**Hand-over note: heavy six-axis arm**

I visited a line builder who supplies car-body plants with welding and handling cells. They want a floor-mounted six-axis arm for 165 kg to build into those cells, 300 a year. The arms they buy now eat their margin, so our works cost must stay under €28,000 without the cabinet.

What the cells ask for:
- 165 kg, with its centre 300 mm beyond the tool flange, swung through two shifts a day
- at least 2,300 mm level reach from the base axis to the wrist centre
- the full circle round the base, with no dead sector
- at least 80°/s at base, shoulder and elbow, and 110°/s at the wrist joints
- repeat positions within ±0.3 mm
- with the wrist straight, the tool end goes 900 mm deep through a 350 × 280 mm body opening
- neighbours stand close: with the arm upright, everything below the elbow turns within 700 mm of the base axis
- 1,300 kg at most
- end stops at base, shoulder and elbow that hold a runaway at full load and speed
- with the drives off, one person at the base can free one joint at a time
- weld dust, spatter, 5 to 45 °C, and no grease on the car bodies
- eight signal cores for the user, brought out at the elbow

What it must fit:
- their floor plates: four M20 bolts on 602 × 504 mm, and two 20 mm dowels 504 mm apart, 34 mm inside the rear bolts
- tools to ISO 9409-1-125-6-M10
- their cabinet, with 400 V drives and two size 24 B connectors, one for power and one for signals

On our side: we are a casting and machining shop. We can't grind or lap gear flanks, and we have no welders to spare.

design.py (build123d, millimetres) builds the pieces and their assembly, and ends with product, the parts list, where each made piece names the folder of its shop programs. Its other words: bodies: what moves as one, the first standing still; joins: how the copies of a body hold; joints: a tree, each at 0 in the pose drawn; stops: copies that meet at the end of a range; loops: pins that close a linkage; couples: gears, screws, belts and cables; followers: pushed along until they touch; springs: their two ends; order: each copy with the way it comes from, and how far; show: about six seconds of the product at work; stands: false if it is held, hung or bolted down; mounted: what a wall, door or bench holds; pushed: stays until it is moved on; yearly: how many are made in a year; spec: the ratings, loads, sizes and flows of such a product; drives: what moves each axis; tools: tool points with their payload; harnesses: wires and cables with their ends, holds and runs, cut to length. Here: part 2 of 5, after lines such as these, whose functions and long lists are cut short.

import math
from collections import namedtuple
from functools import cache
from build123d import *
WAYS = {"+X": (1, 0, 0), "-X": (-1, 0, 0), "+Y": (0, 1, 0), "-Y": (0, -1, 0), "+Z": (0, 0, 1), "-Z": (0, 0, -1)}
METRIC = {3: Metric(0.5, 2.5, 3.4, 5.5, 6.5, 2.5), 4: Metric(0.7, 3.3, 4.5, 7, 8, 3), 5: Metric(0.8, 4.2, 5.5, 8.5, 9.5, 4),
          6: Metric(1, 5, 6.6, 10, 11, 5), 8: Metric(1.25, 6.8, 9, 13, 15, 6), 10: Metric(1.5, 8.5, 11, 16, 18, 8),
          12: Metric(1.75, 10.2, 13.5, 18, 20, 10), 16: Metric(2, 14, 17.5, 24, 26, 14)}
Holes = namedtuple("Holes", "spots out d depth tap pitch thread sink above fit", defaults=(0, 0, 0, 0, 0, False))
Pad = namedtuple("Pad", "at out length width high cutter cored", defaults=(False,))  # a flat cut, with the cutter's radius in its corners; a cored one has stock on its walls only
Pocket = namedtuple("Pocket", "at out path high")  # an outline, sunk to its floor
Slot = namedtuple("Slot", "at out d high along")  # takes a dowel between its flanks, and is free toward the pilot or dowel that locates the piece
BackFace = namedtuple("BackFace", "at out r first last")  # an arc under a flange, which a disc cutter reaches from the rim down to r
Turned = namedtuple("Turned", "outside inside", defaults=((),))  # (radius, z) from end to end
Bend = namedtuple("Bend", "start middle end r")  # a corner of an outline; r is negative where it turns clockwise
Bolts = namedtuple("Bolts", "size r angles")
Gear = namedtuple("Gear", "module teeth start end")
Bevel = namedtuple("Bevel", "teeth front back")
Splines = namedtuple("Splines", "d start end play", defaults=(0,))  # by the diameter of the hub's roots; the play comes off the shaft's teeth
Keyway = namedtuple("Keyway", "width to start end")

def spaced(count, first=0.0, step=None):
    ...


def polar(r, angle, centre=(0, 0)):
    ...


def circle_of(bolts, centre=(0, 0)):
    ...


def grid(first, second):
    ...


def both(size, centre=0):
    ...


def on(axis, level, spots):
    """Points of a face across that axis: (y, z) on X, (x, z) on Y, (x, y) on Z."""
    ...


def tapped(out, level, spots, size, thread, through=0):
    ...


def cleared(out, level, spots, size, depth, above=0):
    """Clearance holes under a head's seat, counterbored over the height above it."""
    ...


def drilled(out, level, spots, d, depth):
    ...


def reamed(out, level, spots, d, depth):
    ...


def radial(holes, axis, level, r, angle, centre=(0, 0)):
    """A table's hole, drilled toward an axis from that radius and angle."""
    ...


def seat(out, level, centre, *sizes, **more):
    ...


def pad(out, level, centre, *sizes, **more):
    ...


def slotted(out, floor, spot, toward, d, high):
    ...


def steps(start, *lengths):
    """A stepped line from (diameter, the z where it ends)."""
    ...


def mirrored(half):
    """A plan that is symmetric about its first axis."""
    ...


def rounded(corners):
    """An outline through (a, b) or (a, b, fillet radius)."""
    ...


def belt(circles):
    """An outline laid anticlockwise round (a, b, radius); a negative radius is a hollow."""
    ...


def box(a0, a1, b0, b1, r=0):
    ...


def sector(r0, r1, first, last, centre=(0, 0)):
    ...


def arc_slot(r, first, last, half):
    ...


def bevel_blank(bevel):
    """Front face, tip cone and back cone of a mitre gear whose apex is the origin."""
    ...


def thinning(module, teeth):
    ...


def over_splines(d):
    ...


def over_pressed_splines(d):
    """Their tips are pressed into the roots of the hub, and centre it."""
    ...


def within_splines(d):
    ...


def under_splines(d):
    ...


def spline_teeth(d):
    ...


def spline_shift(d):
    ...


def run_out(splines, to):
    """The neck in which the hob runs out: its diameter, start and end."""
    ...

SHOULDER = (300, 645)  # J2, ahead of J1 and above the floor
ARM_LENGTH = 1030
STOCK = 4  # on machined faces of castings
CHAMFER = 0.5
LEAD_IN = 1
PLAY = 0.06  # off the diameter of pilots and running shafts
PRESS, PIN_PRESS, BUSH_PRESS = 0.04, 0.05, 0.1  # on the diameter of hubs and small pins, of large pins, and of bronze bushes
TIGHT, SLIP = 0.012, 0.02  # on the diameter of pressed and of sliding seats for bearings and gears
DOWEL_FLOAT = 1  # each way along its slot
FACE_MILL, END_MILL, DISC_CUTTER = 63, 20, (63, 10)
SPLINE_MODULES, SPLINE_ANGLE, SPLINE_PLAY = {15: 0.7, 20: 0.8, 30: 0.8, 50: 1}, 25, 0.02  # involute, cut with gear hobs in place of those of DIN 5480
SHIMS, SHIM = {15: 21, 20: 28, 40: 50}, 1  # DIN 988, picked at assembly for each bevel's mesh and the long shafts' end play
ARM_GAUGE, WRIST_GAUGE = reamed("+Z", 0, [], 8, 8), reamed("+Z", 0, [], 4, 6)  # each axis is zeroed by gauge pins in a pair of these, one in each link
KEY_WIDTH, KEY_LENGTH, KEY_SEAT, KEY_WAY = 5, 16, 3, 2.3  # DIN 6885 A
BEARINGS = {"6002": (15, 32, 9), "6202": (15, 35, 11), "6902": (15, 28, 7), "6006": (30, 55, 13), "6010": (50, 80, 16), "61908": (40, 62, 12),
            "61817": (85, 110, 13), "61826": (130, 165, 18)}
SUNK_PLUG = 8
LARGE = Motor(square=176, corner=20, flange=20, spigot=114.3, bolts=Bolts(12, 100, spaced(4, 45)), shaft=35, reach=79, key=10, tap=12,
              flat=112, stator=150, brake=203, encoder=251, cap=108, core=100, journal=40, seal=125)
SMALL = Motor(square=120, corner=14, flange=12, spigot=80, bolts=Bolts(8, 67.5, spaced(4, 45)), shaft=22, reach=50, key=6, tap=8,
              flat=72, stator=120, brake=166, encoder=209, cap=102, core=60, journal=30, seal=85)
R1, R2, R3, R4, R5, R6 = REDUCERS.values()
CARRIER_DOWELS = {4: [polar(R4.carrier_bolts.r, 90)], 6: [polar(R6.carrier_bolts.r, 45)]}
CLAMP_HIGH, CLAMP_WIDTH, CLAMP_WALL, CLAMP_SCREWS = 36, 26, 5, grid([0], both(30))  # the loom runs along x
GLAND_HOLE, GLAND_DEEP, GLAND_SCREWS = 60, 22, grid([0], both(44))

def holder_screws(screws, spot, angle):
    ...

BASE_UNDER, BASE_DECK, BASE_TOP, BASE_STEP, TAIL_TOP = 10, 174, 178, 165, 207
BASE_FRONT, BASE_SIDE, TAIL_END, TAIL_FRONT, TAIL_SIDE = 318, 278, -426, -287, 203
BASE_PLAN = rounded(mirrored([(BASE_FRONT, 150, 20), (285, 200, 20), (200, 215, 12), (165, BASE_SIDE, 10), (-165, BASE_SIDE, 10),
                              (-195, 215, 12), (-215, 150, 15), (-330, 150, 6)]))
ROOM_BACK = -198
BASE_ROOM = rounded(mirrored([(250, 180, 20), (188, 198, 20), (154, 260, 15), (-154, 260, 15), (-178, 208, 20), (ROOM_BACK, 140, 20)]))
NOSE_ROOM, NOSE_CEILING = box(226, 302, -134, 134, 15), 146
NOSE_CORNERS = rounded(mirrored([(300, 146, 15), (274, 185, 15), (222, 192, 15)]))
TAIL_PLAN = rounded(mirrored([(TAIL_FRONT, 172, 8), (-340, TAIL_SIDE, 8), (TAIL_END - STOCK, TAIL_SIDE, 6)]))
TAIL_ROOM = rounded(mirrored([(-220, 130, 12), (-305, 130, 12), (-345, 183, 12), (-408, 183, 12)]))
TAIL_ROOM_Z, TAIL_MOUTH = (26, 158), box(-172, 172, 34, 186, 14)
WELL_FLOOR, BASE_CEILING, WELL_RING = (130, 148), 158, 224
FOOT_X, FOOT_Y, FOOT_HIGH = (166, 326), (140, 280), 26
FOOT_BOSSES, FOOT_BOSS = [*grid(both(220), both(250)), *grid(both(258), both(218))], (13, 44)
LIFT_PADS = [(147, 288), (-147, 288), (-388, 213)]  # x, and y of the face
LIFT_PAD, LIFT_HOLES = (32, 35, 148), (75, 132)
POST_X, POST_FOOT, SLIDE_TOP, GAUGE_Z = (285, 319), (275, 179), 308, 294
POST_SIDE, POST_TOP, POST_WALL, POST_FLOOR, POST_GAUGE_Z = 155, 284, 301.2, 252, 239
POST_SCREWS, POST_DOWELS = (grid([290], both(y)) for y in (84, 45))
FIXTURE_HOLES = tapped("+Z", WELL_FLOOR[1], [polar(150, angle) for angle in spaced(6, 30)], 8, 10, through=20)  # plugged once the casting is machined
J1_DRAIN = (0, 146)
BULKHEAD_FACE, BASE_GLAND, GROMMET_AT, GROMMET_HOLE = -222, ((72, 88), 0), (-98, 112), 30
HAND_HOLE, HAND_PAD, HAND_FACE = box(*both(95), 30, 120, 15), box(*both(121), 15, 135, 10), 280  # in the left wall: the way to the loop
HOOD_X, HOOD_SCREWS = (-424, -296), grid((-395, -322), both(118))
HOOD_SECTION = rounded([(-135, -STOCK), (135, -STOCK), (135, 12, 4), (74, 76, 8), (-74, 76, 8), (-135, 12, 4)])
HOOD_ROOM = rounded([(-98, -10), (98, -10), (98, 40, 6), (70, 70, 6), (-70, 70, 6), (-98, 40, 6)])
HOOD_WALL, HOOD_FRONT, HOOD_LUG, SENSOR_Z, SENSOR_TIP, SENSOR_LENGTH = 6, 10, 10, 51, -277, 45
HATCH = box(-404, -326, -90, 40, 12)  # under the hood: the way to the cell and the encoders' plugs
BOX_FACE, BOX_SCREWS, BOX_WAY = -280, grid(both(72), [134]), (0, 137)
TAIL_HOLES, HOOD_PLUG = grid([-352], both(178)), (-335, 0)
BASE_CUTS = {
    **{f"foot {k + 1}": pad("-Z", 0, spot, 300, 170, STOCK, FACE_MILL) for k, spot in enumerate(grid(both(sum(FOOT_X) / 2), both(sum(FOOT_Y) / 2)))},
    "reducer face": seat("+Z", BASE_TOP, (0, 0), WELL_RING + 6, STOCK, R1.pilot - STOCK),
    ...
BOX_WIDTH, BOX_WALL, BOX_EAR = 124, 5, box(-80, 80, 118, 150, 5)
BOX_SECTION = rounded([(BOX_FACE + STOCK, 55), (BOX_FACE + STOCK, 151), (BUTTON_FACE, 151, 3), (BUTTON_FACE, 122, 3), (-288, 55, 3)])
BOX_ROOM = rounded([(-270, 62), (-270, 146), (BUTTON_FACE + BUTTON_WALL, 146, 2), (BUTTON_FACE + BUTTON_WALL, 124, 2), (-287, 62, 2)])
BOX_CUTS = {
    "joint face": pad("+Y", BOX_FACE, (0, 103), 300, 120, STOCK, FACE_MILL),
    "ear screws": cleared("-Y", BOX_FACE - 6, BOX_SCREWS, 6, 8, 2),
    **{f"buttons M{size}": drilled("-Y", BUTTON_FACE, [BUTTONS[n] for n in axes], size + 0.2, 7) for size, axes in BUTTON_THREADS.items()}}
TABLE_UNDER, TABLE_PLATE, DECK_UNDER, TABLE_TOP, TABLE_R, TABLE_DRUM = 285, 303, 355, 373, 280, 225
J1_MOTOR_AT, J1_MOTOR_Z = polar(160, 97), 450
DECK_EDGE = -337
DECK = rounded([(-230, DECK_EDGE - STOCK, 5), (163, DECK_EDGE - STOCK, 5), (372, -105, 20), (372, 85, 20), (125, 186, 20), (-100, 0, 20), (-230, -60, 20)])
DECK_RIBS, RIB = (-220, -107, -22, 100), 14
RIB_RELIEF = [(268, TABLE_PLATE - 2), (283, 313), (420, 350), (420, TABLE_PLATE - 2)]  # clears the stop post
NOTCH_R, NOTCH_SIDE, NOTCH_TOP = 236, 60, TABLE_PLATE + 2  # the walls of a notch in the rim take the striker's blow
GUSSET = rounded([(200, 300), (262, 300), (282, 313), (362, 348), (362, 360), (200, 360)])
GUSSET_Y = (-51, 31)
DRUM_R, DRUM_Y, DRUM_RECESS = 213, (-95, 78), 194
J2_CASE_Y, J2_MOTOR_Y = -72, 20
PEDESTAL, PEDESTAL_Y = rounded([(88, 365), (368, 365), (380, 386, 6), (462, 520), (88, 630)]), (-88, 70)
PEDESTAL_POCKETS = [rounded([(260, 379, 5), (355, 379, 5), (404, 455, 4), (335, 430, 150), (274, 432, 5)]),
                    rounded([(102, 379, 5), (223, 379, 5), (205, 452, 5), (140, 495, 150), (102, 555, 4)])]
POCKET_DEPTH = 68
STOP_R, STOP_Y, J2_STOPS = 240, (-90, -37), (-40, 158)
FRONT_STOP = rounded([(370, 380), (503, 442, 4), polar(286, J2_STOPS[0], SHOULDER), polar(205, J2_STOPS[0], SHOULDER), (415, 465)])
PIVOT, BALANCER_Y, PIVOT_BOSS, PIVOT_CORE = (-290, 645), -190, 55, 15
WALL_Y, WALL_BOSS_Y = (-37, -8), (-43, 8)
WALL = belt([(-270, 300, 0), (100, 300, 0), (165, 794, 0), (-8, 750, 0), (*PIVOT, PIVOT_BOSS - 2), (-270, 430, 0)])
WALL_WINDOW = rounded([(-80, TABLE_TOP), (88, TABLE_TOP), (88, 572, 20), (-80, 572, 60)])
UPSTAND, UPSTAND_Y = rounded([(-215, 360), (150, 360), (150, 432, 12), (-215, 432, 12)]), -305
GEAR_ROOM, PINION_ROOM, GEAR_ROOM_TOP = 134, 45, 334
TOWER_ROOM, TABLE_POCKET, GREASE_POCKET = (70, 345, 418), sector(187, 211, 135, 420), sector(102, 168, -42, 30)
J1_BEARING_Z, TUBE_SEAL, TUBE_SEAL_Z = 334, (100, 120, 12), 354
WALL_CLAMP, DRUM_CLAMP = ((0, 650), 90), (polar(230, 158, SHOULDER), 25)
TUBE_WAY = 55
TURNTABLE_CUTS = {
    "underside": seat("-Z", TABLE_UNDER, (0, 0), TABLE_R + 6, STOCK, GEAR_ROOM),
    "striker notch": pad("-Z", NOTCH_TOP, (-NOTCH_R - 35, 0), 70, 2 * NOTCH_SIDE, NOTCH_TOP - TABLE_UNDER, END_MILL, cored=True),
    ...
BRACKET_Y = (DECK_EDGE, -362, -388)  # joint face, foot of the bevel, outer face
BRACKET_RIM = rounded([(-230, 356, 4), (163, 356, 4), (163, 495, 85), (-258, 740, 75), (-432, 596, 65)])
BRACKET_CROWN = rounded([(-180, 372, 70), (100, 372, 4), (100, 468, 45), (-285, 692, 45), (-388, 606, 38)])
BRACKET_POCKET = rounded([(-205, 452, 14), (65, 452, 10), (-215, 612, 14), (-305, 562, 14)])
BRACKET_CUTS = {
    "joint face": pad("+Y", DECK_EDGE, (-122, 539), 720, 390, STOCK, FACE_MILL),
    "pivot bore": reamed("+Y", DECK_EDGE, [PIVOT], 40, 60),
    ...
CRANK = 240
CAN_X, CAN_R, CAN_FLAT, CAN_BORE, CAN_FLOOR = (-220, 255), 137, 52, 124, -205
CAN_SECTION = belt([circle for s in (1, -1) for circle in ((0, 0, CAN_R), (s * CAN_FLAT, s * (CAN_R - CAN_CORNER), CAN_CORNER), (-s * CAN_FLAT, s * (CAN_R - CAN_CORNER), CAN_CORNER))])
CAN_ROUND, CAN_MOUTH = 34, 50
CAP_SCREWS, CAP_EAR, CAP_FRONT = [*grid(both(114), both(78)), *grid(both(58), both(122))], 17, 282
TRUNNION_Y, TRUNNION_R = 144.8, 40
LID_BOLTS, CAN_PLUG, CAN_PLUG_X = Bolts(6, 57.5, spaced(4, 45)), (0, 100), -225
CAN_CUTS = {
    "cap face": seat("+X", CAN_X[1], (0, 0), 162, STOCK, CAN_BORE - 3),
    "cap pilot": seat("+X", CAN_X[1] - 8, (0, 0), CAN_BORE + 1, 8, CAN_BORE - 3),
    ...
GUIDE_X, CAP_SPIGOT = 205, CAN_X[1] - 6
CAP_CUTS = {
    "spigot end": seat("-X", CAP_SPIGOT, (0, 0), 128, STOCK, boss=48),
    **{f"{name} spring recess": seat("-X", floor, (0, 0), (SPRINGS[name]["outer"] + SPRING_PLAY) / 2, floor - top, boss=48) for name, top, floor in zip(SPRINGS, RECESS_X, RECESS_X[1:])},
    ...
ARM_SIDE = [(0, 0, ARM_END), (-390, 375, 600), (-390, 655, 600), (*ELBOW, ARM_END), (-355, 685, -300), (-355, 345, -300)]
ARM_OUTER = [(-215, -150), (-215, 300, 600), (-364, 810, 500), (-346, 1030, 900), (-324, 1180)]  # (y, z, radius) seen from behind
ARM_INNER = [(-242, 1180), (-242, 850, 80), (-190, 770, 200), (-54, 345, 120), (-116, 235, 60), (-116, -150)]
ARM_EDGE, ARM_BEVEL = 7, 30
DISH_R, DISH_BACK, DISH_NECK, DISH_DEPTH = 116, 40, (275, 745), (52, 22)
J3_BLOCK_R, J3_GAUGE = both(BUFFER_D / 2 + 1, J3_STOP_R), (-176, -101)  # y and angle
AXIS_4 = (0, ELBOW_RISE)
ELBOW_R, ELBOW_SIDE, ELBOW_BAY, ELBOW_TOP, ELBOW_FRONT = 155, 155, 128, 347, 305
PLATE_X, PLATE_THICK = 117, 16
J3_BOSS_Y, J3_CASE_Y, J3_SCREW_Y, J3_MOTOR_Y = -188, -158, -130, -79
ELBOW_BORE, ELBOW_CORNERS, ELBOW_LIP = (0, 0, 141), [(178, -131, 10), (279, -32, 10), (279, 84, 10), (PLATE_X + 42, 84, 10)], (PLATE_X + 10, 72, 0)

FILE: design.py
# A web ahead of the J3 motor and an end wall close a box, which takes the forearm's sideways moment to the J3 reducer
J3_MOTOR_ROOM = belt([ELBOW_BORE, (90, -131, 10), ELBOW_BORE, ELBOW_LIP])
ELBOW_BOX = belt([(124, -131, 10), *ELBOW_CORNERS, (0, 0, -ELBOW_R)])
ELBOW_BOX_END, ELBOW_BOX_FILLET = (48, 60), 6
ELBOW_BOX_HOLES = [((215, 25), 40), ((160, -127), 12)]  # both carry the box's core; one lets the user's lead through, and one drains it
ELBOW_DOOR = rounded([(-200, -200), (95, -200), (95, -125, 10), (215, -70, 30), (215, 62, 20), (-200, 62)])
CHEEK_RELIEF = rounded([(-200, 0), (100, 0), (100, 100), (35, 137, 10), (35, 260), (-200, 260)])
GUARD_END, GUARD_TOP = 81, 85
ELBOW_STOP, ELBOW_STOP_Y = rounded([(76, 152, 3), (135, 100, 60), (160, 8, 3), (192, 2, 3), (162, 122, 4), (138, 112, 4), (92, 177, 3)]), -213
NECK_R, FOREARM_END, FOREARM_WALL = 71, 950, 11
FOREARM_ROWS = [(ELBOW_FRONT - 2, 127, 115, 20, 50), (400, 106, 100, 36, 56), (490, 85, 85, 54, 63), (540, 75, 77, 64, 67), (582, 71.3, 71.3, 70.8, 70.8)]  # x, half width, half height, upper and lower corners
FLARE = [(NECK_R, 575), (NECK_R, 838, 30), (120, 928, 25), (120, FOREARM_END + STOCK)]
FLARE_ROOM = [(NECK_R - FOREARM_WALL, 570), (NECK_R - FOREARM_WALL, 842), (R4.pilot - STOCK, 912), (R4.pilot - STOCK, FOREARM_END + 10)]
WRIST_MOTORS = {4: polar(104, 52.5, AXIS_4), 5: polar(104, 127.5, AXIS_4), 6: polar(80, -39, AXIS_4)}
GEAR_CASE = belt([(*WRIST_MOTORS[6], 40), (*WRIST_MOTORS[4], 37), (*WRIST_MOTORS[5], 37), (*AXIS_4, 84)])
GEAR_SUMP, BULKHEAD_X, J4_BEARING_X = box(-132, 132, 102, 250, 16), (220, 274), (242, 258)
ELBOW_SEAL, ELBOW_SEAL_X, BULKHEAD_R = (55, 72, 8), 260, 32
PLATE = box(-125, 125, 90, 346, 24)
PLATE_SCREWS = [*grid(both(116), [288]), (0, 335), *grid(both(113), [221]), (115, 155), (62, 101), (-30, 102), (-112, 104), (-112, 160)]
PLATE_DOWELS = [(-72, 104), (114, 262)]
USER_AT, USER_PLATE, USER_SCREWS = (0, 30), box(-42, 42, -14, 70, 6), grid(both(33), both(33, 28))
USER_HOLES = {METRIC[4].clear: USER_SCREWS, 20.5: [USER_AT]}
ELBOW_CLAMP, J4_GAUGE_X = ((120, 175), 60), 941
GEAR_PLUGS = {"inlet": ((186, 109), ELBOW_SIDE - 2), "outlet": ((186, 238), 146)}  # place, and y of the seat
FOREARM_CUTS = {
    "J3 case face": seat("-Y", J3_CASE_Y, (0, 0), R3.flange + 1, STOCK, R3.pilot - STOCK),
    "J3 case pilot": seat("-Y", 1 - ELBOW_BAY, (0, 0), R3.pilot, 1 - ELBOW_BAY - J3_CASE_Y, R3.pilot - STOCK),
    "J3 case screws": cleared("-Y", J3_CASE_Y, circle_of(R3.case_bolts), 12, 32),
    "J3 screw seats": Holes(on("Y", J3_SCREW_Y, circle_of(R3.case_bolts)), "+Y", 0, 0, sink=22, above=3),
    "clamp screws": tapped("+Y", ELBOW_SIDE, holder_screws(CLAMP_SCREWS, *ELBOW_CLAMP), 6, 13),
    **{f"grease {name}": tapped("+Y", y, [spot], 12, 18, through=y - 114)._replace(sink=22, above=7) for name, (spot, y) in GEAR_PLUGS.items()},
    "J3 gauge hole": radial(ARM_GAUGE._replace(depth=12), "Y", J3_GAUGE[0], ELBOW_R - 1, J3_GAUGE[1]),
    "J4 gauge hole": radial(WRIST_GAUGE, "X", J4_GAUGE_X, R4.flange, 0, AXIS_4),
    "motor plate face": pad("-X", PLATE_X, (0, GUARD_TOP + 171), 2 * ELBOW_BAY - 2, 340, STOCK, FACE_MILL),
    "J4 shaft bearing seat": seat("-X", J4_BEARING_X[1], AXIS_4, (BEARINGS["6010"][1] + SLIP) / 2, J4_BEARING_X[1] - BULKHEAD_X[0], BULKHEAD_R + 3),
    "J4 shaft seal seat": seat("-X", ELBOW_SEAL_X + ELBOW_SEAL[2], AXIS_4, ELBOW_SEAL[1] / 2, ELBOW_SEAL_X + ELBOW_SEAL[2] - J4_BEARING_X[1], BULKHEAD_R),
    "motor plate screws": tapped("-X", PLATE_X, PLATE_SCREWS, 8, 16),
    "motor plate dowels": reamed("-X", PLATE_X, PLATE_DOWELS, 8, 14),
    "J4 case face": seat("+X", FOREARM_END, AXIS_4, 132, STOCK, R4.pilot - STOCK),
    "J4 case pilot": seat("+X", FOREARM_END - R4.back - 1, AXIS_4, R4.pilot, R4.back + 1, R4.pilot - STOCK),
    "J4 case screws": tapped("+X", FOREARM_END, circle_of(R4.case_bolts, AXIS_4), 8, 22),
    "user plate screws": tapped("+X", ELBOW_FRONT, USER_SCREWS, 4, 9)}
PLATE_CUTS = {  # the plate lies on z = 0, its motor side down
    **{f"J{n} motor pilot": seat("+Z", -1, spot, SMALL.spigot / 2, PLATE_THICK + 1) for n, spot in WRIST_MOTORS.items()},
    "motor screws": tapped("+Z", PLATE_THICK, [p for spot in WRIST_MOTORS.values() for p in circle_of(SMALL.bolts, spot)], 8, 19),
    "thrust pin hole": reamed("+Z", PLATE_THICK, [AXIS_4], 12, 11),
    "dowel": reamed("+Z", PLATE_THICK, PLATE_DOWELS[:1], 8, PLATE_THICK + 1),
    "dowel slot": slotted("+Z", PLATE_THICK - 13, *PLATE_DOWELS[::-1], 8, 13),
    "screws": cleared("-Z", 9, PLATE_SCREWS, 8, 9, 10)}
HARD_WASHER = Turned(steps(0, (20, 2)), steps(0, (13, 2)))  # ISO 7092, between the J3 case's screws and the aluminium
J3_PLATE_BOLTS = Bolts(6, 108, spaced(8, 22.5))
J3_PLATE = Turned(steps(0, (2 * R3.pilot, 24), (2 * R3.bore - PLAY, 27)), steps(0, (LARGE.spigot, 6), (70, 27)))
J3_PLATE_CUTS = {"screws": cleared("-Z", 7, circle_of(J3_PLATE_BOLTS), 6, 19, 8), "motor screws": tapped("-Z", 0, circle_of(LARGE.bolts), 12, 31),
                 "grease plugs": tapped("-Z", 0, [polar(95, angle) for angle in (180, 270)], 8, 10, through=31)}

# ---------------------------------------------------------------- wrist gears and long shafts: z is x of the forearm
MOTOR_X = PLATE_X - PLATE_THICK
PINION_LENGTHS = {4: 108, 5: 84, 6: 60}
PINION_TEETH = {n: Gear(2, 33 if n == 6 else 29, z - 22, z) for n, z in PINION_LENGTHS.items()}
PINIONS = {n: Turned(steps(0, (40, gear.start), (gear.module * (gear.teeth + 2), gear.end)), steps(0, (SMALL.shaft, gear.end - 12), (30, gear.end))) for n, gear in PINION_TEETH.items()}
PINION_KEYWAYS = {n: Keyway(SMALL.key, 14.3, 0, z - 12) for n, z in PINION_LENGTHS.items()}
# The gears are pressed onto the rear splines, and the front ones slide home; no flank bears more than 30 MPa at the peak torque.
REAR_SPLINES = {4: Splines(50, 212, 230), 5: Splines(30, 170, 187), 6: Splines(15, 130, 147)}
FRONT_SPLINES = {4: Splines(50, 914, 940, SPLINE_PLAY), 5: Splines(30, 1036, 1060, SPLINE_PLAY), 6: Splines(15, 1076, 1098, SPLINE_PLAY)}
WHEELS = {4: Turned(steps(193, (154, 213), (64, 230), (58, J4_BEARING_X[0])), steps(193, (55 + SLIP, 210), (within_splines(50), 230), (50, J4_BEARING_X[0]))),
          5: Turned(steps(158, (46, 169), (154, 189), (37.5, 197)), steps(158, (35 + SLIP, 169), (within_splines(30), 187), (30, 197))),
          6: Turned(steps(120, (38, 145), (98, 165)), steps(120, (28 - TIGHT, 127), (25, 130), (within_splines(15), 147), (15, 157), (50, 165)))}
THRUST_PIN = Turned(steps(PLATE_X - 10, (12 + PRESS, PLATE_X), (19, 120), (15 - SLIP, 127)))  # holds the three shafts forward, from bearing to bearing
WHEEL_TEETH = {4: Gear(2, 75, 193, 213), 5: Gear(2, 75, 169, 189), 6: Gear(2, 47, 145, 165)}
WHEEL_HUBS = {n: splines._replace(start=splines.start - 2) for n, splines in REAR_SPLINES.items()}
# Each tube has a seal for the next shaft in its rear mouth, and a bush that steadies it in its front one; between them 2.5 is clear all round.
TUBE_SEALS, STEADY_BUSHES = {4: (35, 42, 4), 5: (17, 23, 3)}, {4: (35, 41, 25), 5: (17, 23, 20)}
SHAFT_STOCK = {4: (55, 40), 5: (35, 22), 6: (17, 0)}
SHAFTS = {4: Turned(steps(212, (over_pressed_splines(50), J4_BEARING_X[0]), (50 + TIGHT, J4_BEARING_X[1]), (55 - PLAY, 900), (over_splines(50), 940)),
                    steps(212, (42, 216), (40, 915), (41, 940))),
          5: Turned(steps(170, (over_pressed_splines(30), 197), (30 + TIGHT, 210), (35 - PLAY, 1022), (over_splines(30), 1060)), steps(170, (23, 173), (22, 1040), (23, 1060))),
          6: Turned(steps(130, (over_pressed_splines(15), 157), (15 + TIGHT, 169), (17 - PLAY, 1064), (over_splines(15), 1098)))}
SHAFT_NECKS = {n: [run_out(REAR_SPLINES[n], shaft.outside[1][1]), run_out(FRONT_SPLINES[n], shaft.outside[-2][1])] for n, shaft in SHAFTS.items()}

# ---------------------------------------------------------------- mitre gears and their bearings: z from the apex
BEVEL_MODULE, BEVEL_TIP, BEVEL_ROOT = 2.5, 2.2, 3  # straight teeth, finish-milled, in place of lapped spiral ones
LARGE_BEVEL, SMALL_BEVEL = Bevel(26, 24, 38), Bevel(16, 13, 23)
NECK_BEARINGS, INNER_BEARINGS, CROSS_BEARINGS = (46, 224), (30, 111), (30, 76)
# Two lip seals shut the wrist's grease room off from the forearm: one between the two pinions, one between the cartridge and its spacer.
PINION_SEAL, PINION_SEAL_END, NECK_SEAL, NECK_SEAL_END = (15, 32, 7), 129, (45, 58, 7), 66
SMALL_BEVEL_HEAD = bevel_blank(SMALL_BEVEL) + steps(SMALL_BEVEL.back, (20, CROSS_BEARINGS[0] - SHIM))
J5_PINION_HUB, J5_WHEEL_HUB, LOCK_NUT = Splines(30, 215, 239), Splines(20, 24, 45), (40, 1.5, 58, 9)
J5_BEVEL_PINION = Turned(bevel_blank(LARGE_BEVEL) + steps(38, (46, NECK_BEARINGS[0] - SHIM), (40 + TIGHT, 236), (40, 250)),
                         steps(24, (35 + SLIP, 41), (32 + SLIP, PINION_SEAL_END), (30, J5_PINION_HUB.start), (within_splines(30), J5_PINION_HUB.end), (30, 250)))
J5_BEVEL_WHEEL = Turned(bevel_blank(LARGE_BEVEL) + steps(38, (40, 55 - SHIM)), steps(24, (within_splines(20), J5_WHEEL_HUB.end), (20, 55 - SHIM)))
J6_PINION_SPLINES, J6_WHEEL_SPLINES, COUPLING_HUB = Splines(15, 150, 172), Splines(15, 54, 72, SPLINE_PLAY), Splines(15, 150, 198)
J6_PINION_NECK, J6_WHEEL_NECK = run_out(J6_PINION_SPLINES, 140), run_out(J6_WHEEL_SPLINES, 44)
J6_BEVEL_PINION = Turned(SMALL_BEVEL_HEAD + steps(30 - SHIM, (15 + TIGHT, J6_PINION_NECK[1]), (over_pressed_splines(15), J6_PINION_SPLINES.end)))
J6_BEVEL_WHEEL = Turned(SMALL_BEVEL_HEAD + steps(30 - SHIM, (15 - TIGHT, J6_WHEEL_NECK[1]), (over_splines(15), J6_WHEEL_SPLINES.end)))  # one with its stem
J6_WHEEL_HOLE = tapped("+Z", J6_WHEEL_SPLINES.end, [(0, 0)], 6, 12)
CROSS_PINION = Turned(SMALL_BEVEL_HEAD + steps(30 - SHIM, (15 + TIGHT, 104.5), (12, 112.5)))
CROSS_THREAD, CROSS_RELIEF, CROSS_KEY = (12, 1), (10.4, 104.5, 106), 95.5
SPACER_LENGTH = 35
BEARING_SPACER = Turned(steps(0, (20, SPACER_LENGTH)), steps(0, (15.1, SPACER_LENGTH)))
COUPLING = Turned(steps(COUPLING_HUB.start, (24, 204)), [*steps(COUPLING_HUB.start, (within_splines(15), COUPLING_HUB.end)), (7.5, COUPLING_HUB.end), (10, 204)])  # its mouth is a funnel
NECK_RELIEF = (70, 182)  # stands 3 clear of the neck's cored bore, and lets the grease pass between the gears and the neck's plugs
NECK_CARTRIDGE = Turned(steps(46, NECK_RELIEF, (74 - PLAY, 240), (108, 250)), steps(46, (62 + SLIP, 58), (NECK_SEAL[1], NECK_SEAL_END), (56, 224), (62 + SLIP, 250)))
# The spacer is as long as the cartridge between its shoulders: the lock nut, at 60 N m, clamps the inner rings through it, and not the balls.
NECK_SPACER = Turned(*(steps(NECK_BEARINGS[0] + BEARINGS["61908"][2], (d, NECK_BEARINGS[1])) for d in (NECK_SEAL[0], 40 + PLAY)))
NECK_BOLTS, CROSS_BOLTS = Bolts(5, 45, spaced(4, 45)), Bolts(6, 34, spaced(6, 30))
NECK_SCREWS = cleared("+Z", 244, circle_of(NECK_BOLTS), 5, 6, 7)
CROSS_CARTRIDGE = Turned(steps(30, (50 - PLAY, 52), (85 - SLIP, 87)), steps(30, (35 + SLIP, 41), (30, 76), (35 + SLIP, 87)))
CROSS_SCREWS = cleared("+Z", 78, circle_of(CROSS_BOLTS), 6, 28, 10)
SPUR, SPUR_TEETH = Turned(steps(87, (22, 89), (54, 105)), steps(87, (15, 105))), Gear(2, 25, 89, 105)
IDLER = Turned(steps(89, (54, 105)), steps(89, (25, 91), (28 - TIGHT, 105)))
IDLER_BEARINGS, IDLER_FLOOR, IDLER_SEAT = (91, 98), 106, 14  # the inner rings lie between the pin's head and a shim on the cover
IDLER_PIN = Turned(steps(88.5, (19, IDLER_BEARINGS[0]), (15 - SLIP, IDLER_FLOOR), (IDLER_SEAT + PIN_PRESS, 118)))

# ---------------------------------------------------------------- wrist: origin on the wrist centre
WRIST_BACK, WRIST_FLANGE, WRIST_NECK, WRIST_NOSE, WRIST_ROOM = -254, -228, 50, 52, 39
WRIST_SHAPE = [(90, WRIST_BACK - STOCK), (90, WRIST_FLANGE, 3), (60, WRIST_FLANGE, 4), (WRIST_NECK, -205, 30), (WRIST_NECK, 0)]
WRIST_RIB = rounded(mirrored([(-188, 48), (WRIST_FLANGE, 88), (WRIST_FLANGE - 5, 88)]))
WRIST_DISC, WRIST_DISC_Y, TRUNNION_FACE, WRIST_PLUG = 97, (40, 66), -52, (-178, 0)
J5_CASE_Y, J6_CASE_X, CROSS_X = 142, 147, 100
WRIST_SEATS, NECK_PAD = WRIST_FLANGE - 2, (-113, 0)
NECK_PAD_HIGH = 1  # the fork meets a pad just past each end of J5's range
J5_GAUGES = [polar(r, 98) for r in (92, 109)]  # on the body's disc, and on the fork
J6_GAUGE, FORK_PLUG_X, TRUNNION_SEAL, TRUNNION_WAY = -46, 136, (85, 100, 6), 47
WRIST_CUTS = {
    "J4 face": seat("-X", WRIST_BACK, (0, 0), 94, STOCK, 33),
    "J4 carrier seat": seat("-X", WRIST_BACK + 3, (0, 0), R4.carrier, 3, 33),
    "cartridge flange seat": seat("-X", -240, (0, 0), 55, 11, 33),
    "cartridge bore": seat("-X", -178, (0, 0), 37, 62, 33),
    "cartridge screws": tapped("-X", -240, circle_of(NECK_BOLTS), 5, 10),
    "J4 carrier screws": cleared("-X", WRIST_BACK + 3, circle_of(R4.carrier_bolts), 8, 26),
    **{f"screw seats {k + 1}": BackFace((WRIST_SEATS, 0, 0), "-X", R4.carrier_bolts.r - 8, *arc) for k, arc in enumerate([both(65), both(55, 180)])},
    "J4 dowel slot": slotted("-X", WRIST_BACK + 16, *CARRIER_DOWELS[4], (0, 0), 8, 13),
    "J4 gauge hole": radial(WRIST_GAUGE, "X", WRIST_BACK + 12, WRIST_SHAPE[0][0], 0),
    "J5 gauge hole": reamed("-Y", WRIST_DISC_Y[0], J5_GAUGES[:1], WRIST_GAUGE.d, WRIST_GAUGE.depth),
    "J5 face": seat("+Y", WRIST_DISC_Y[1], (0, 0), WRIST_DISC + 3, STOCK, WRIST_ROOM),
    "J5 carrier seat": seat("+Y", J5_CASE_Y - R5.face, (0, 0), R5.carrier, 3, WRIST_ROOM),
    "trunnion face": seat("-Y", TRUNNION_FACE, (0, 0), WRIST_NOSE + 2, STOCK, 21),
    "trunnion bore": seat("-Y", -30, (0, 0), 25, 22, 21),
    "trunnion screws": tapped("-Y", TRUNNION_FACE, circle_of(CROSS_BOLTS), 6, 11),
    "J5 carrier screws": cleared("-Y", WRIST_DISC_Y[0] + 2, circle_of(R5.carrier_bolts), 8, 24, 3),
    "fill plug": tapped("+Z", 52, [WRIST_PLUG], 8, 10, through=20)._replace(sink=24, above=STOCK),
    "drain plug": tapped("-Z", -52, [WRIST_PLUG], 8, 10, through=20)._replace(sink=24, above=STOCK)}
FORK_R, FORK_Y, FORK_RING, FORK_RING_X, FORK_ROOM, J5_RANGE = 122, (68, 130), 93, 105, 26, 125
FORK_DRUM = belt([(0, 0, FORK_R), (114, -84, 8), (114, 84, 8)])
CHEEK_R, CHEEK_Y, COVER_Y = 67, (-66, -87), -118
CHEEK = belt([(0, 0, CHEEK_R), (CROSS_X, 0, CHEEK_R)])
COVER_SCREWS = [polar(60, 135), polar(60, 225), *grid([CROSS_X / 2], both(56)), polar(58, 60, (CROSS_X, 0)), polar(58, -60, (CROSS_X, 0))]
COVER_DOWELS, COVER_PLUGS = [(72, 54), (28, -56)], grid((-30, 123), [0])
FORK_CUTS = {
    "J5 case face": seat("+Y", FORK_Y[1], (0, 0), FORK_R + 2, STOCK, R5.body - STOCK),
    "J5 case pilot": seat("+Y", FORK_Y[0] - 1, (0, 0), R5.body, FORK_Y[1] - FORK_Y[0] + 1, R5.body - STOCK),
    "J5 case screws": tapped("+Y", FORK_Y[1], circle_of(R5.case_bolts), 8, 23),
    "cover face": pad("-Y", CHEEK_Y[1], (CROSS_X / 2, 0), 380, 150, STOCK, FACE_MILL),
    "support bearing seat": seat("-Y", CHEEK_Y[1] + 13, (0, 0), (BEARINGS["61817"][1] - PRESS) / 2, 13, TRUNNION_WAY - STOCK),
    "seal seat": seat("-Y", CHEEK_Y[0], (0, 0), TRUNNION_SEAL[1] / 2, 8, TRUNNION_WAY - STOCK),
    "trunnion way": seat("-Y", CHEEK_Y[0] + 4.5, (0, 0), TRUNNION_WAY, STOCK, TRUNNION_WAY - STOCK),
    "J5 gauge hole": reamed("-Y", FORK_Y[0], J5_GAUGES[1:], WRIST_GAUGE.d, WRIST_GAUGE.depth),
    "J6 gauge hole": radial(WRIST_GAUGE, "X", FORK_PLUG_X, FORK_RING, J6_GAUGE),
    **{f"J6 grease {name}": radial(tapped("+Z", 0, [], SUNK_PLUG, 10, through=FORK_RING - FORK_ROOM + 3), "X", FORK_PLUG_X, FORK_RING, angle)
       for name, angle in (("outlet", 90), ("inlet", -90))},
    "cartridge flange seat": seat("-Y", TRUNNION_FACE, (CROSS_X, 0), 43, 35, 21),
    "cartridge bore": seat("-Y", -10, (CROSS_X, 0), 25, 42, 21),
    "cartridge screws": tapped("-Y", TRUNNION_FACE, circle_of(CROSS_BOLTS, (CROSS_X, 0)), 6, 11),
    "cover screws": tapped("-Y", CHEEK_Y[1], COVER_SCREWS, 5, 11),
    "cover dowels": reamed("-Y", CHEEK_Y[1], COVER_DOWELS, 8, 14),
    "J6 case face": seat("+X", J6_CASE_X, (0, 0), FORK_RING + 14, STOCK, FORK_ROOM),
    "J6 case pilot": seat("+X", J6_CASE_X - R6.back - 1, (0, 0), R6.pilot, R6.back + 1, FORK_ROOM),
    "J6 case screws": tapped("+X", J6_CASE_X, circle_of(R6.case_bolts), 6, 17)}
COVER_CUTS = {
    "bearing relief": seat("+Y", CHEEK_Y[1] - 1, (0, 0), 50, 1),
    "gear pocket": pad("+Y", -IDLER_FLOOR, (CROSS_X / 2, 0), 180, 76, 19, END_MILL),
    **{f"nut pocket {k + 1}": seat("+Y", -114, (x, 0), 14, 8) for k, x in enumerate((0, CROSS_X))},
    "idler pin hole": reamed("+Y", -IDLER_FLOOR, [(CROSS_X / 2, 0)], IDLER_SEAT, 13),
    "dowel": reamed("+Y", CHEEK_Y[1], COVER_DOWELS[:1], 8, 14),
    "dowel slot": slotted("+Y", CHEEK_Y[1] - 13, *COVER_DOWELS[::-1], 8, 13),
    "screws": cleared("-Y", -108, COVER_SCREWS, 5, 23, 11),
    "grease plugs": tapped("-Y", COVER_Y + 3, COVER_PLUGS, 8, 12)._replace(sink=13, above=4)}
J5_COVER = Turned([(119, 0), (119, 8), (103, 8), (103, 16), (93, 26)], steps(0, (2 * R5.pilot, 7), (180, 19), (0, 26)))
J5_COVER_CUTS = {"screws": cleared("+Z", 8, circle_of(R5.case_bolts), 8, 10), "grease plug": tapped("+Z", 26, [(0, 60)], 8, 10)}
TOOL_FLANGE = Turned(steps(0, (148, 9), (160, 41)), steps(0, (2 * R6.carrier, 3), (0, 33), (80, 41)))  # ISO 9409-1-125-6-M10
TOOL_BOLTS = Bolts(10, 62.5, spaced(6))
TOOL_CUTS = {"carrier screws": cleared("+Z", 28, circle_of(R6.carrier_bolts), 10, 27, 14), "tool screws": tapped("+Z", 41, circle_of(TOOL_BOLTS), 10, 18),
             "tool dowel": reamed("+Z", 41, [polar(TOOL_BOLTS.r, 90)], 10, 12), "carrier dowel slot": slotted("-Z", 16, *CARRIER_DOWELS[6], (0, 0), 8, 13),
             "J6 gauge hole": radial(WRIST_GAUGE, "Z", 18, 80, J6_GAUGE)}


# ---------------------------------------------------------------- features, used inside a BuildPart
CUT, KEEP = Mode.SUBTRACT, Mode.INTERSECT


def across(axis, level=0, centre=(0, 0)):
    """The sketch plane across an axis; its normal is +X, -Y or +Z."""
    plane = {"X": Plane.YZ, "Y": Plane.XZ, "Z": Plane.XY}[axis[-1]]
    return Plane(on(axis, level, [centre])[0], plane.x_dir, plane.z_dir)

def facing(spot, out):
    """A frame on a face, with z pointing out of it."""
    return Plane(spot, across(out).x_dir, WAYS[out]) if out in WAYS else Plane(spot, z_dir=out)


def outline(plane, path):
    with BuildSketch(plane) as sketch:
        with BuildLine():
            for bend, following in zip(path, [*path[1:], path[0]]):
                if math.dist(bend.start, bend.end) > 1e-6:
                    ThreePointArc(bend.start, bend.middle, bend.end)
                if math.dist(bend.end, following.start) > 1e-6:
                    Line(bend.end, following.start)
        make_face()
    return sketch.sketch


def slab(axis, path, start, end, edge=0, mode=Mode.ADD):
    """An outline extruded along an axis, with both rims rounded by edge."""
    with BuildPart(mode=Mode.PRIVATE) as solid:
        extrude(outline(across(axis, min(start, end)), path), abs(end - start), dir=WAYS["+" + axis])
        if edge:
            ends = solid.faces().sort_by(getattr(Axis, axis))
            fillet(ends[0].edges() + ends[-1].edges(), edge)
    add(solid.part, mode=mode)


def spun(corners, axis="Z", centre=(0, 0), mode=Mode.ADD):
    """(radius, place along the axis[, fillet]) revolved."""
    origin, way = on(axis, 0, [centre])[0], Vector(WAYS["+" + axis])
    radial = across(axis).x_dir
    revolve(outline(Plane(origin, radial, radial.cross(way)), rounded(corners)), Axis(origin, way), mode=mode)


def disc(axis, centre, r, start, end, edge=0, bore=0, mode=Mode.ADD):
    spun([(bore, start), (r, start, edge), (r, end, edge), (bore, end)], axis, centre, mode)


def closed(line):
    """A line of (radius, z) closed along the axis."""
    return [(0, line[0][1]), *line, (0, line[-1][1])]


def section_of(shape):
    """The half section of a turned piece, anticlockwise, with every square outer corner chamfered."""
    bore = list(shape.inside) or [(0, shape.outside[0][1]), (0, shape.outside[-1][1])]
    points, section = [*shape.outside, *bore[::-1]], []
    for p, q, s in zip([points[-1], *points], points, [*points[1:], points[0]]):
        come, go = Vector(q) - Vector(p), Vector(s) - Vector(q)
        if q[0] and min(come.length, go.length) > 2 * CHAMFER + SLIP and come.normalized().cross(go.normalized()).Z > 0.99:
            section += [tuple(Vector(q) + way.normalized() * CHAMFER)[:2] for way in (-come, go)]
        else:
            section.append(q)
    return section


def turn(shape):
    spun(section_of(shape))


def undercut(d, start, end):
    """The relief at the end of a thread or of splines."""
    disc("Z", (0, 0), d / 2 + 3, start, end, bore=d / 2, mode=CUT)


def hole_section(holes):
    """Threads stand at their major diameter; reamed holes and those over 25 are drawn without the drill's point"""
    r, top = holes.d / 2, holes.above or 0.2
    line = [(holes.sink / 2, top), (holes.sink / 2, 0)] if holes.sink else []
    mouth = 0 if holes.sink else top
    if holes.tap:
        line += [(holes.tap / 2, mouth), (holes.tap / 2, -holes.thread), (r, -holes.thread), (r, -holes.depth)]
    elif r:
        line += [(r, mouth), (r, -holes.depth)]
    point = r * math.tan(math.radians(20)) if holes.d <= 25 and not holes.fit else 0
    return [(0, top), *line, (0, -holes.depth - point)]


def slot_outline(cut):
    """About its middle, in the frame of its face."""
    ends = [facing((0, 0, 0), cut.out).to_local_coords(Vector(cut.along).normalized() * off) for off in both(DOWEL_FLOAT)]
    return belt([(end.X, end.Y, cut.d / 2) for end in ends])


def has_lead_in(cut):
    return cut.high > STOCK and not cut.boss


def machine(cuts):
    """Cuts the holes, seats and flats of a table."""
    tools = []
    for cut in cuts.values():
        with BuildPart(mode=Mode.PRIVATE) as tool:
            if isinstance(cut, Holes):
                spun(hole_section(cut))
            elif isinstance(cut, Pad):
                slab("Z", box(*both(cut.length / 2), *both(cut.width / 2), cut.cutter / 2), 0, cut.high + 1)
            elif isinstance(cut, Pocket):
                slab("Z", [Bend(*[(a, -b) for a, b in bend[:3]], -bend.r) for bend in cut.path], 0, cut.high + 1)
            elif isinstance(cut, Slot):
                slab("Z", slot_outline(cut), 0, cut.high)
                extrude(outline(Plane.XY.offset(cut.high - CHAMFER), slot_outline(cut)), 2 * CHAMFER, taper=-45)
            elif isinstance(cut, BackFace):
                slab("Z", arc_slot(cut.r + DISC_CUTTER[0] / 2, cut.first, cut.last, DISC_CUTTER[0] / 2), -DISC_CUTTER[1], 0)
            elif has_lead_in(cut):
                spun(closed([(cut.r, 0), (cut.r, cut.high - LEAD_IN), (cut.r + LEAD_IN + 0.2, cut.high + 0.2)]))
            else:
                disc("Z", (0, 0), cut.r, 0, cut.high + 1, bore=cut.boss)
        tools += [facing(spot, cut.out) * tool.part.solid() for spot in (cut.spots if isinstance(cut, Holes) else [cut.at])]
    add(tools, mode=CUT)


def facet(corners, inside):
    """Cuts away what lies beyond the plane through three corners."""
    a, b, c = map(Vector, corners)
    normal = (b - a).cross(c - a)
    split(bisect_by=Plane(a, z_dir=normal), keep=Keep.TOP if normal.dot(Vector(inside) - a) > 0 else Keep.BOTTOM)


def half_gap(module, teeth, r, thinned, pressure_angle=20):
    """Half the angle of the gap between two involute teeth at a radius."""
    pitch, involute = module * teeth / 2, lambda angle: math.tan(angle) - angle
    pressure = math.radians(pressure_angle)
    roll = math.acos(min(pitch * math.cos(pressure) / r, 1))
    return math.degrees((math.pi * module / 4 + thinned / 2) / pitch - involute(pressure) + involute(roll))


def flank_radii(pitch, root, tip):
    """Root, foot of the involute, a point on it, and tip."""
    foot = max(root, pitch * math.cos(math.radians(20)) + 0.1 * (tip - root))
    return root, foot, 0.55 * foot + 0.45 * tip, tip


def tooth_gap(flank):
    """The outline of a gap about the first axis, from the four points of one flank."""
    other = [(a, -b) for a, b in flank]
    return [Bend(*[other[0]] * 3, 0), Bend(*other[1:], 1), Bend(*[(flank[-1][0] + 1, 0)] * 3, 0), Bend(*flank[:0:-1], 1), Bend(*[flank[0]] * 3, 0)]


def cut_gaps(flank, teeth, start, end):
    with BuildPart(mode=Mode.PRIVATE) as tool:
        slab("Z", tooth_gap(flank), start, end)
    with PolarLocations(0, teeth, 180 / teeth):
        add(tool.part, mode=CUT)


def cut_teeth(gear):
    """Spur teeth, one of them on +x."""
    pitch = gear.module * gear.teeth / 2
    radii = flank_radii(pitch, pitch - 1.25 * gear.module, pitch + 1.05 * gear.module)
    cut_gaps([polar(r, half_gap(gear.module, gear.teeth, r, thinning(gear.module, gear.teeth))) for r in radii], gear.teeth, gear.start, gear.end)


def spline_gap(splines, r):
    module = SPLINE_MODULES[splines.d]
    thinned = splines.play - 2 * spline_shift(splines.d) * module * math.tan(math.radians(SPLINE_ANGLE))
    return half_gap(module, spline_teeth(splines.d), r, thinned, SPLINE_ANGLE)


def spline_radii(splines, tip=0):
    """Foot, middle and tip of the flank that bears."""
    return [splines.d / 2 - depth for depth in (1.1, 0.55, tip)]


def cut_splines(splines):
    """On a shaft, one tooth on +x."""
    radii = under_splines(splines.d) / 2, *spline_radii(splines)
    cut_gaps([polar(r, spline_gap(splines, r)) for r in radii], spline_teeth(splines.d), splines.start, splines.end)


def hub_corners(splines):
    """The section of the broach for a splined hub."""
    teeth, radii = spline_teeth(splines.d), spline_radii(splines, PLAY / 2)
    flank = [(r, 180 / teeth - spline_gap(splines, r)) for r in radii]
    return [polar(r, middle + side * half) for middle in spaced(teeth) for side in (-1, 1) for r, half in flank[::-side]]


def spline_hub(splines):
    corners, path = hub_corners(splines), []
    for k, middle in enumerate(spaced(spline_teeth(splines.d))):
        rising, falling = corners[6 * k:6 * k + 3], corners[6 * k + 3:6 * k + 6]
        path += [Bend(*rising, 1), Bend(rising[-1], polar((splines.d - PLAY) / 2, middle), falling[0], 1), Bend(*falling, 1)]
    slab("Z", path, splines.start, splines.end, mode=CUT)


def bevel_flank(bevel):
    """A mitre gear's flank on its back cone, from root to tip: (height over the pitch cone, half gap)."""
    teeth = bevel.teeth * math.sqrt(2)
    pitch, thinned = BEVEL_MODULE * teeth / 2, thinning(BEVEL_MODULE, bevel.teeth)
    spots = [polar(r, half_gap(BEVEL_MODULE, teeth, r, thinned)) for r in flank_radii(pitch, pitch - BEVEL_ROOT, pitch + BEVEL_TIP + 0.3)]
    return [(up - pitch, side) for up, side in spots]


def cut_bevel_teeth(bevel):
    """Straight teeth that run to the apex, one of them on +x."""
    cone, slant = BEVEL_MODULE * bevel.teeth / math.sqrt(2), Vector(1, 0, 1).normalized()
    sections = [outline(Plane(slant * cone * f, (1, 0, -1), slant), tooth_gap([(up * f, side * f) for up, side in bevel_flank(bevel)])) for f in (0.5, 1.1)]
    tool = loft(sections, ruled=True, mode=Mode.PRIVATE)
    with PolarLocations(0, bevel.teeth, 180 / bevel.teeth):
        add(tool, mode=CUT)


def through_keyway(shape):
    return Keyway(KEY_WIDTH, shape.inside[0][0] + KEY_WAY, shape.inside[0][1], shape.inside[-1][1])


def broach(keyway):
    slab("Z", box(0, keyway.to, *both(keyway.width / 2)), keyway.start, keyway.end, mode=CUT)


def key_outline(middle, length=KEY_LENGTH, width=KEY_WIDTH):
    return belt([(0, z, width / 2) for z in both((length - width) / 2, middle)])


def cut_keyseat(d, middle):
    slab("X", key_outline(middle), d / 2 - KEY_SEAT, d / 2 + 1, mode=CUT)


def between(table, at):
    """The value of a table of (place, value) at a place."""
    (a, low), (b, high) = next(((p, q) for p, q in zip(table, table[1:]) if at <= q[0]), table[-2:])
    return low + (high - low) * (at - a) / (b - a)


# ---------------------------------------------------------------- base
@cache
def base_casting():
    with BuildPart() as part:
        slab("Z", BASE_PLAN, BASE_UNDER, BASE_DECK, edge=4)
        slab("Y", rounded([(256, 200), (256, BASE_STEP - 3, 5), (340, BASE_STEP - 3), (340, 200)]), -300, 300, mode=CUT)
        slab("Z", TAIL_PLAN, BASE_UNDER, TAIL_TOP - 2, edge=3)
        slab("Z", box(HOOD_X[0] - 1, HOOD_X[1] + 2, -138, 138, 6), TAIL_TOP - 10, TAIL_TOP + STOCK)
        for sx, sy in grid((1, -1), (1, -1)):
            slab("Z", box(*sorted(sx * x for x in FOOT_X), *sorted(sy * y for y in FOOT_Y), 20), -STOCK, FOOT_HIGH, edge=3)
        for spot in FOOT_BOSSES:
            disc("Z", spot, FOOT_BOSS[0], FOOT_HIGH - 8, FOOT_BOSS[1], edge=4)
        for (x, y), side in grid(LIFT_PADS, (1, -1)):
            slab("Y", box(*both(LIFT_PAD[0] / 2, x), *LIFT_PAD[1:], 6), side * (y - 16), side * (y + STOCK))
        slab("Y", box(-84, 84, 51, 155, 8), 4 - BASE_SIDE, BOX_FACE - STOCK)
        slab("Y", HAND_PAD, BASE_SIDE - 4, HAND_FACE + STOCK)
        slab("Y", HAND_HOLE, BASE_SIDE - 30, HAND_FACE + STOCK, mode=CUT)
        with BuildPart(mode=CUT):  # the hollow under the reducer's well
            slab("Z", BASE_ROOM, -30, BASE_CEILING, edge=8)
            slab("Z", NOSE_ROOM, -30, NOSE_CEILING, edge=8)
            slab("Z", NOSE_CORNERS, FOOT_HIGH, NOSE_CEILING - 2, edge=8)
            disc("Z", (0, 0), WELL_RING, WELL_FLOOR[0], BASE_TOP, edge=8, mode=CUT)
        slab("Z", box(POST_FOOT[0] - 2, BASE_FRONT - 1, *both(POST_SIDE + 2), 18), NOSE_CEILING + 2, BASE_STEP + STOCK, edge=2)
        slab("Z", box(POST_FOOT[0], BASE_FRONT - 4, *both(POST_SCREWS[1][1] + 14), 8), 126, NOSE_CEILING + 6, edge=2)  # takes the post's screws and dowels
        slab("Y", belt([(*J1_DRAIN, 13), (J1_DRAIN[0], BASE_CEILING, 13)]), WELL_RING - 16, BASE_SIDE - 8)  # carries the drain
        disc("Z", (0, 0), WELL_RING, BASE_CEILING + 2, BASE_TOP + STOCK)
        spun(closed([(48, WELL_FLOOR[0] - 1), (48, WELL_FLOOR[1]), (R1.pilot - STOCK, WELL_FLOOR[1], 3), (R1.pilot - STOCK, 200)]), mode=CUT)
        slab("Z", TAIL_ROOM, *TAIL_ROOM_Z, edge=6, mode=CUT)
        slab("X", TAIL_MOUTH, TAIL_END - 10, -350, mode=CUT)
        slab("X", box(-118, 112, 20, 146, 4), BULKHEAD_FACE, BULKHEAD_FACE + 10)
        for spot, d in ((BASE_GLAND[0], GLAND_HOLE), (GROMMET_AT, GROMMET_HOLE)):
            disc("X", spot, d / 2, BULKHEAD_FACE - 1, ROOM_BACK + 1, mode=CUT)
        slab("Z", HATCH, 150, 220, mode=CUT)
    return part.part


def make_base():
    with BuildPart() as part:
        add(base_casting())
        machine({"fixture holes": FIXTURE_HOLES, **BASE_CUTS})
    return part.part


@cache
def sensor_hood_casting():
    with BuildPart() as part:
        slab("X", HOOD_SECTION, *HOOD_X, edge=3)
        slab("X", HOOD_ROOM, HOOD_X[0] + HOOD_WALL, HOOD_X[1] - HOOD_FRONT, edge=3, mode=CUT)
        for x, y in HOOD_SCREWS:
            slab("Z", belt([(x, y, 14), (x, 1.5 * y, 20)]), HOOD_LUG + 2, 90, edge=3, mode=CUT)
    return part.part


HOOD_CUTS = {"joint face": pad("-Z", 0, (sum(HOOD_X) / 2, 0), 150, 420, STOCK, FACE_MILL),
             "screws": cleared("+Z", HOOD_LUG, HOOD_SCREWS, 8, HOOD_LUG + 2, 3),
             "sensor hole": drilled("+X", HOOD_X[1], [(0, SENSOR_Z)], 12.5, HOOD_FRONT + 2),
             "plug": tapped("+Z", 76, [HOOD_PLUG], SUNK_PLUG, 9)}


def make_sensor_hood():
    with BuildPart() as part:
        add(sensor_hood_casting())
        machine(HOOD_CUTS)
    return part.part


@cache
def brake_box_casting():
    with BuildPart() as part:
        slab("X", BOX_SECTION, *both(BOX_WIDTH / 2), edge=2)
        slab("Y", BOX_EAR, BOX_FACE + STOCK, BOX_FACE - 7)
        slab("X", BOX_ROOM, *both(BOX_WIDTH / 2 - BOX_WALL), edge=1.5, mode=CUT)
    return part.part


def make_brake_box():
    with BuildPart() as part:
        add(brake_box_casting())
        machine(BOX_CUTS)
    return part.part


# ---------------------------------------------------------------- turntable and balancer
@cache
def turntable_casting():
    with BuildPart() as part:
        for x in DECK_RIBS:
            slab("X", box(DECK_EDGE + 2, -30, TABLE_PLATE - 1, DECK_UNDER + 4), *both(RIB / 2, x))
        spun(RIB_RELIEF, mode=CUT)
        spun(closed([(TABLE_R, TABLE_UNDER - STOCK), (TABLE_R, TABLE_PLATE, 3), (TABLE_DRUM, TABLE_PLATE, 5), (TABLE_DRUM, TABLE_TOP, 4), (200, TABLE_TOP)]))
        slab("Z", DECK, DECK_UNDER, TABLE_TOP - 1, edge=3)
        for y in GUSSET_Y:
            slab("Y", GUSSET, *both(RIB / 2 + 2, y))
        slab("Y", PEDESTAL, *PEDESTAL_Y)
        slab("Y", FRONT_STOP, *STOP_Y)
        for pocket in PEDESTAL_POCKETS:
            slab("Y", pocket, PEDESTAL_Y[0] - 8, PEDESTAL_Y[0] + POCKET_DEPTH, edge=3, mode=CUT)
            slab("Y", pocket, PEDESTAL_Y[1] + 8, PEDESTAL_Y[1] - POCKET_DEPTH, edge=3, mode=CUT)
        with BuildPart():
            slab("Y", WALL, *WALL_Y, edge=4)
            slab("Y", WALL_WINDOW, -60, 20, mode=CUT)
            disc("Y", (SHOULDER[0] - CRANK, SHOULDER[1]), 15, -60, 20, mode=CUT)  # lets a key reach the eye pin's screw
        disc("Y", PIVOT, PIVOT_BOSS, WALL_Y[0] - 1, WALL_BOSS_Y[1], edge=4)
        disc("Y", PIVOT, 38, WALL_BOSS_Y[0] - STOCK, WALL_Y[1])
        slab("Y", sector(200, 278, J2_STOPS[1], J2_STOPS[1] + 10, SHOULDER), STOP_Y[0], STOP_Y[1] + 8)
        disc("Y", SHOULDER, DRUM_R, DRUM_Y[0] - STOCK, DRUM_Y[1] + STOCK, edge=7)
        slab("Y", belt([(*spot, 10) for spot in holder_screws(CLAMP_SCREWS, *DRUM_CLAMP)]), WALL_Y[1] - 5, DRUM_Y[1])  # carries the cable clamp
        slab("Y", UPSTAND, DECK_EDGE - STOCK, UPSTAND_Y + STOCK)
        slab("Z", box(*both(90, J1_MOTOR_AT[0]), *both(90, J1_MOTOR_AT[1]), 28), TABLE_PLATE - 4, J1_MOTOR_Z + STOCK)
        # the shoulder's cup, and the room of the J1 gears
        spun(closed([(R2.flange - STOCK, -110), (R2.flange - STOCK, J2_CASE_Y - STOCK), (R2.pilot - STOCK, J2_CASE_Y - STOCK),
                     (R2.pilot - STOCK, 0, 3), (PINION_ROOM, 0), (PINION_ROOM, J2_MOTOR_Y + STOCK),
                     (DRUM_RECESS, J2_MOTOR_Y + STOCK, 5), (DRUM_RECESS, 90)]), "Y", SHOULDER, CUT)
        disc("Y", PIVOT, PIVOT_CORE, -60, 20, mode=CUT)
        spun(closed([(GEAR_ROOM, 270), (GEAR_ROOM, GEAR_ROOM_TOP, 3), (82.5 - STOCK, GEAR_ROOM_TOP), (82.5 - STOCK, TUBE_SEAL_Z - 2),
                     (TUBE_WAY - STOCK, TUBE_SEAL_Z - 2), (TUBE_WAY - STOCK, TABLE_TOP + 1)]), mode=CUT)
        disc("Z", J1_MOTOR_AT, PINION_ROOM, 299, J1_MOTOR_Z + 20, edge=3, mode=CUT)
        disc("Z", J1_MOTOR_AT, TOWER_ROOM[0], *TOWER_ROOM[1:], edge=12, mode=CUT)
        slab("Z", box(-2 * NOTCH_R, -NOTCH_R - STOCK, *both(NOTCH_SIDE - STOCK), 6), 270, NOTCH_TOP, mode=CUT)
        slab("Z", TABLE_POCKET, 270, DECK_UNDER - 1, edge=6, mode=CUT)
        slab("Z", GREASE_POCKET, TABLE_PLATE + 8, DECK_UNDER - 1, edge=6, mode=CUT)
    return part.part


def make_turntable():
    with BuildPart() as part:
        add(turntable_casting())
        machine(TURNTABLE_CUTS)
    return part.part


@cache
def balancer_bracket_casting():
    with BuildPart() as part:
        loft([outline(across("Y", y), path) for y, path in zip((BRACKET_Y[0] + STOCK, *BRACKET_Y[1:]), (BRACKET_RIM, BRACKET_RIM, BRACKET_CROWN))], ruled=True)
        slab("Y", BRACKET_POCKET, BRACKET_Y[0] + 20, BRACKET_Y[2] + 16, edge=8, mode=CUT)
    return part.part


def make_balancer_bracket():
    with BuildPart() as part:
        add(balancer_bracket_casting())
        machine(BRACKET_CUTS)
    return part.part


@cache
def balancer_housing_casting():
    back, front = CAN_X[0] + 1, CAN_X[1] + STOCK
    with BuildPart() as part:
        slab("X", CAN_SECTION, back, front)
        fillet(part.faces().sort_by(Axis.X)[0].edges(), CAN_ROUND)
        for spot in CAP_SCREWS[:4]:
            spun(closed([(2, front - 62), (CAP_EAR, front - 36, 20), (CAP_EAR, front)]), "X", spot)
        disc("Y", (0, 0), TRUNNION_R, *both(TRUNNION_Y + STOCK), edge=3)
        disc("X", (0, 0), 66, CAN_X[0] - STOCK, CAN_FLOOR)
        disc("X", CAN_PLUG, 17, CAN_PLUG_X - STOCK, CAN_FLOOR)
        spun(closed([(CAN_MOUTH - STOCK, back - 10), (CAN_MOUTH - STOCK, CAN_FLOOR), (CAN_BORE, CAN_FLOOR, 14), (CAN_BORE, front - 12),
                     (CAN_BORE - 3, front - 8), (CAN_BORE - 3, front + 1)]), "X", mode=CUT)
    return part.part


def make_balancer_housing():
    with BuildPart() as part:
        add(balancer_housing_casting())
        machine(CAN_CUTS)
    return part.part


@cache
def balancer_cap_casting():
    with BuildPart() as part:
        slab("X", CAN_SECTION, CAN_X[1] - STOCK, CAP_FRONT)
        for spot in CAP_SCREWS[:4]:
            disc("X", spot, CAP_EAR, CAN_X[1] - STOCK, CAP_FRONT)
        spun(closed([(42, GUIDE_X - STOCK), (44, CAP_SPIGOT - STOCK, 3), (CAN_BORE + 4, CAP_SPIGOT - STOCK), (CAN_BORE + 4, CAN_X[1])]), "X")
        disc("X", (0, 0), 90, CAP_FRONT - 1, CAP_FRONT + STOCK)
        disc("X", (0, 0), 26, GUIDE_X - 10, CAP_FRONT + 10, mode=CUT)
    return part.part


def make_balancer_cap():
    with BuildPart() as part:
        add(balancer_cap_casting())
        machine(CAP_CUTS)
    return part.part


# ---------------------------------------------------------------- lower arm
def arm_body(wall=0):
    """The arm's side outline crossed with its S-shaped outline from behind; with wall, the room inside."""
    behind = [*[(y + wall, *rest) for y, *rest in ARM_OUTER], *[(y - wall, *rest) for y, *rest in ARM_INNER]]
    with BuildPart(mode=Mode.PRIVATE) as body:
        slab("Y", belt([(x, z, r - wall) for x, z, r in ARM_SIDE]), -400, 0)
        slab("X", rounded(behind), -200, 300, mode=KEEP)
        for side, r in ((1, ARM_BEVEL - wall), (-1, ARM_EDGE)):
            walls = [e for f in body.faces() if abs(f.normal_at().Y) < 1e-3 for e in f.edges()]
            fillet([e for f in body.faces() if f.normal_at().Y * side > 0.1 for e in f.edges() if e in walls], r)
    return body.part


def dish(wall=0):
    """The scoop along the arm's outer face: a bowl at each hub and a narrow flute between them."""
    face = [(z, y) for bend in rounded(ARM_OUTER) for y, z in bend[:3] if bend.r]
    face = [ARM_OUTER[0][::-1], *face, ARM_OUTER[-1][::-1]]
    low, high = DISH_NECK
    back = [(0, -DISH_R), (30, 4 - DISH_R), (65, 20 - DISH_R), (low, DISH_BACK), (high, DISH_BACK), (ARM_LENGTH - 65, 20 - DISH_R), (ARM_LENGTH - 30, 4 - DISH_R), (ARM_LENGTH, -DISH_R)]
    sections = []
    for z in (k * ARM_LENGTH / 24 for k in range(-3, 28)):
        inner = min(max(z, 0), ARM_LENGTH)
        half = (DISH_R - between(back, inner)) / 2
        deep = between([((DISH_R - DISH_BACK) / 2, DISH_DEPTH[1]), (DISH_R, DISH_DEPTH[0])], half)
        shrink = math.sqrt(1 - ((z - inner) / DISH_R / 1.3) ** 2)
        with BuildSketch(across("Z", z, (DISH_R - half, between(face, z)))) as section:
            with BuildLine():
                rim = [(x, -0.69 * deep) for x in both(1.3 * half * shrink + wall)]
                Bezier(rim[0], (0, deep * (3.38 * shrink ** 2 - 0.69) + 2 * wall), rim[1])
                Line(*rim)
            make_face()
        sections.append(section.sketch)
    return loft(sections, mode=Mode.PRIVATE)
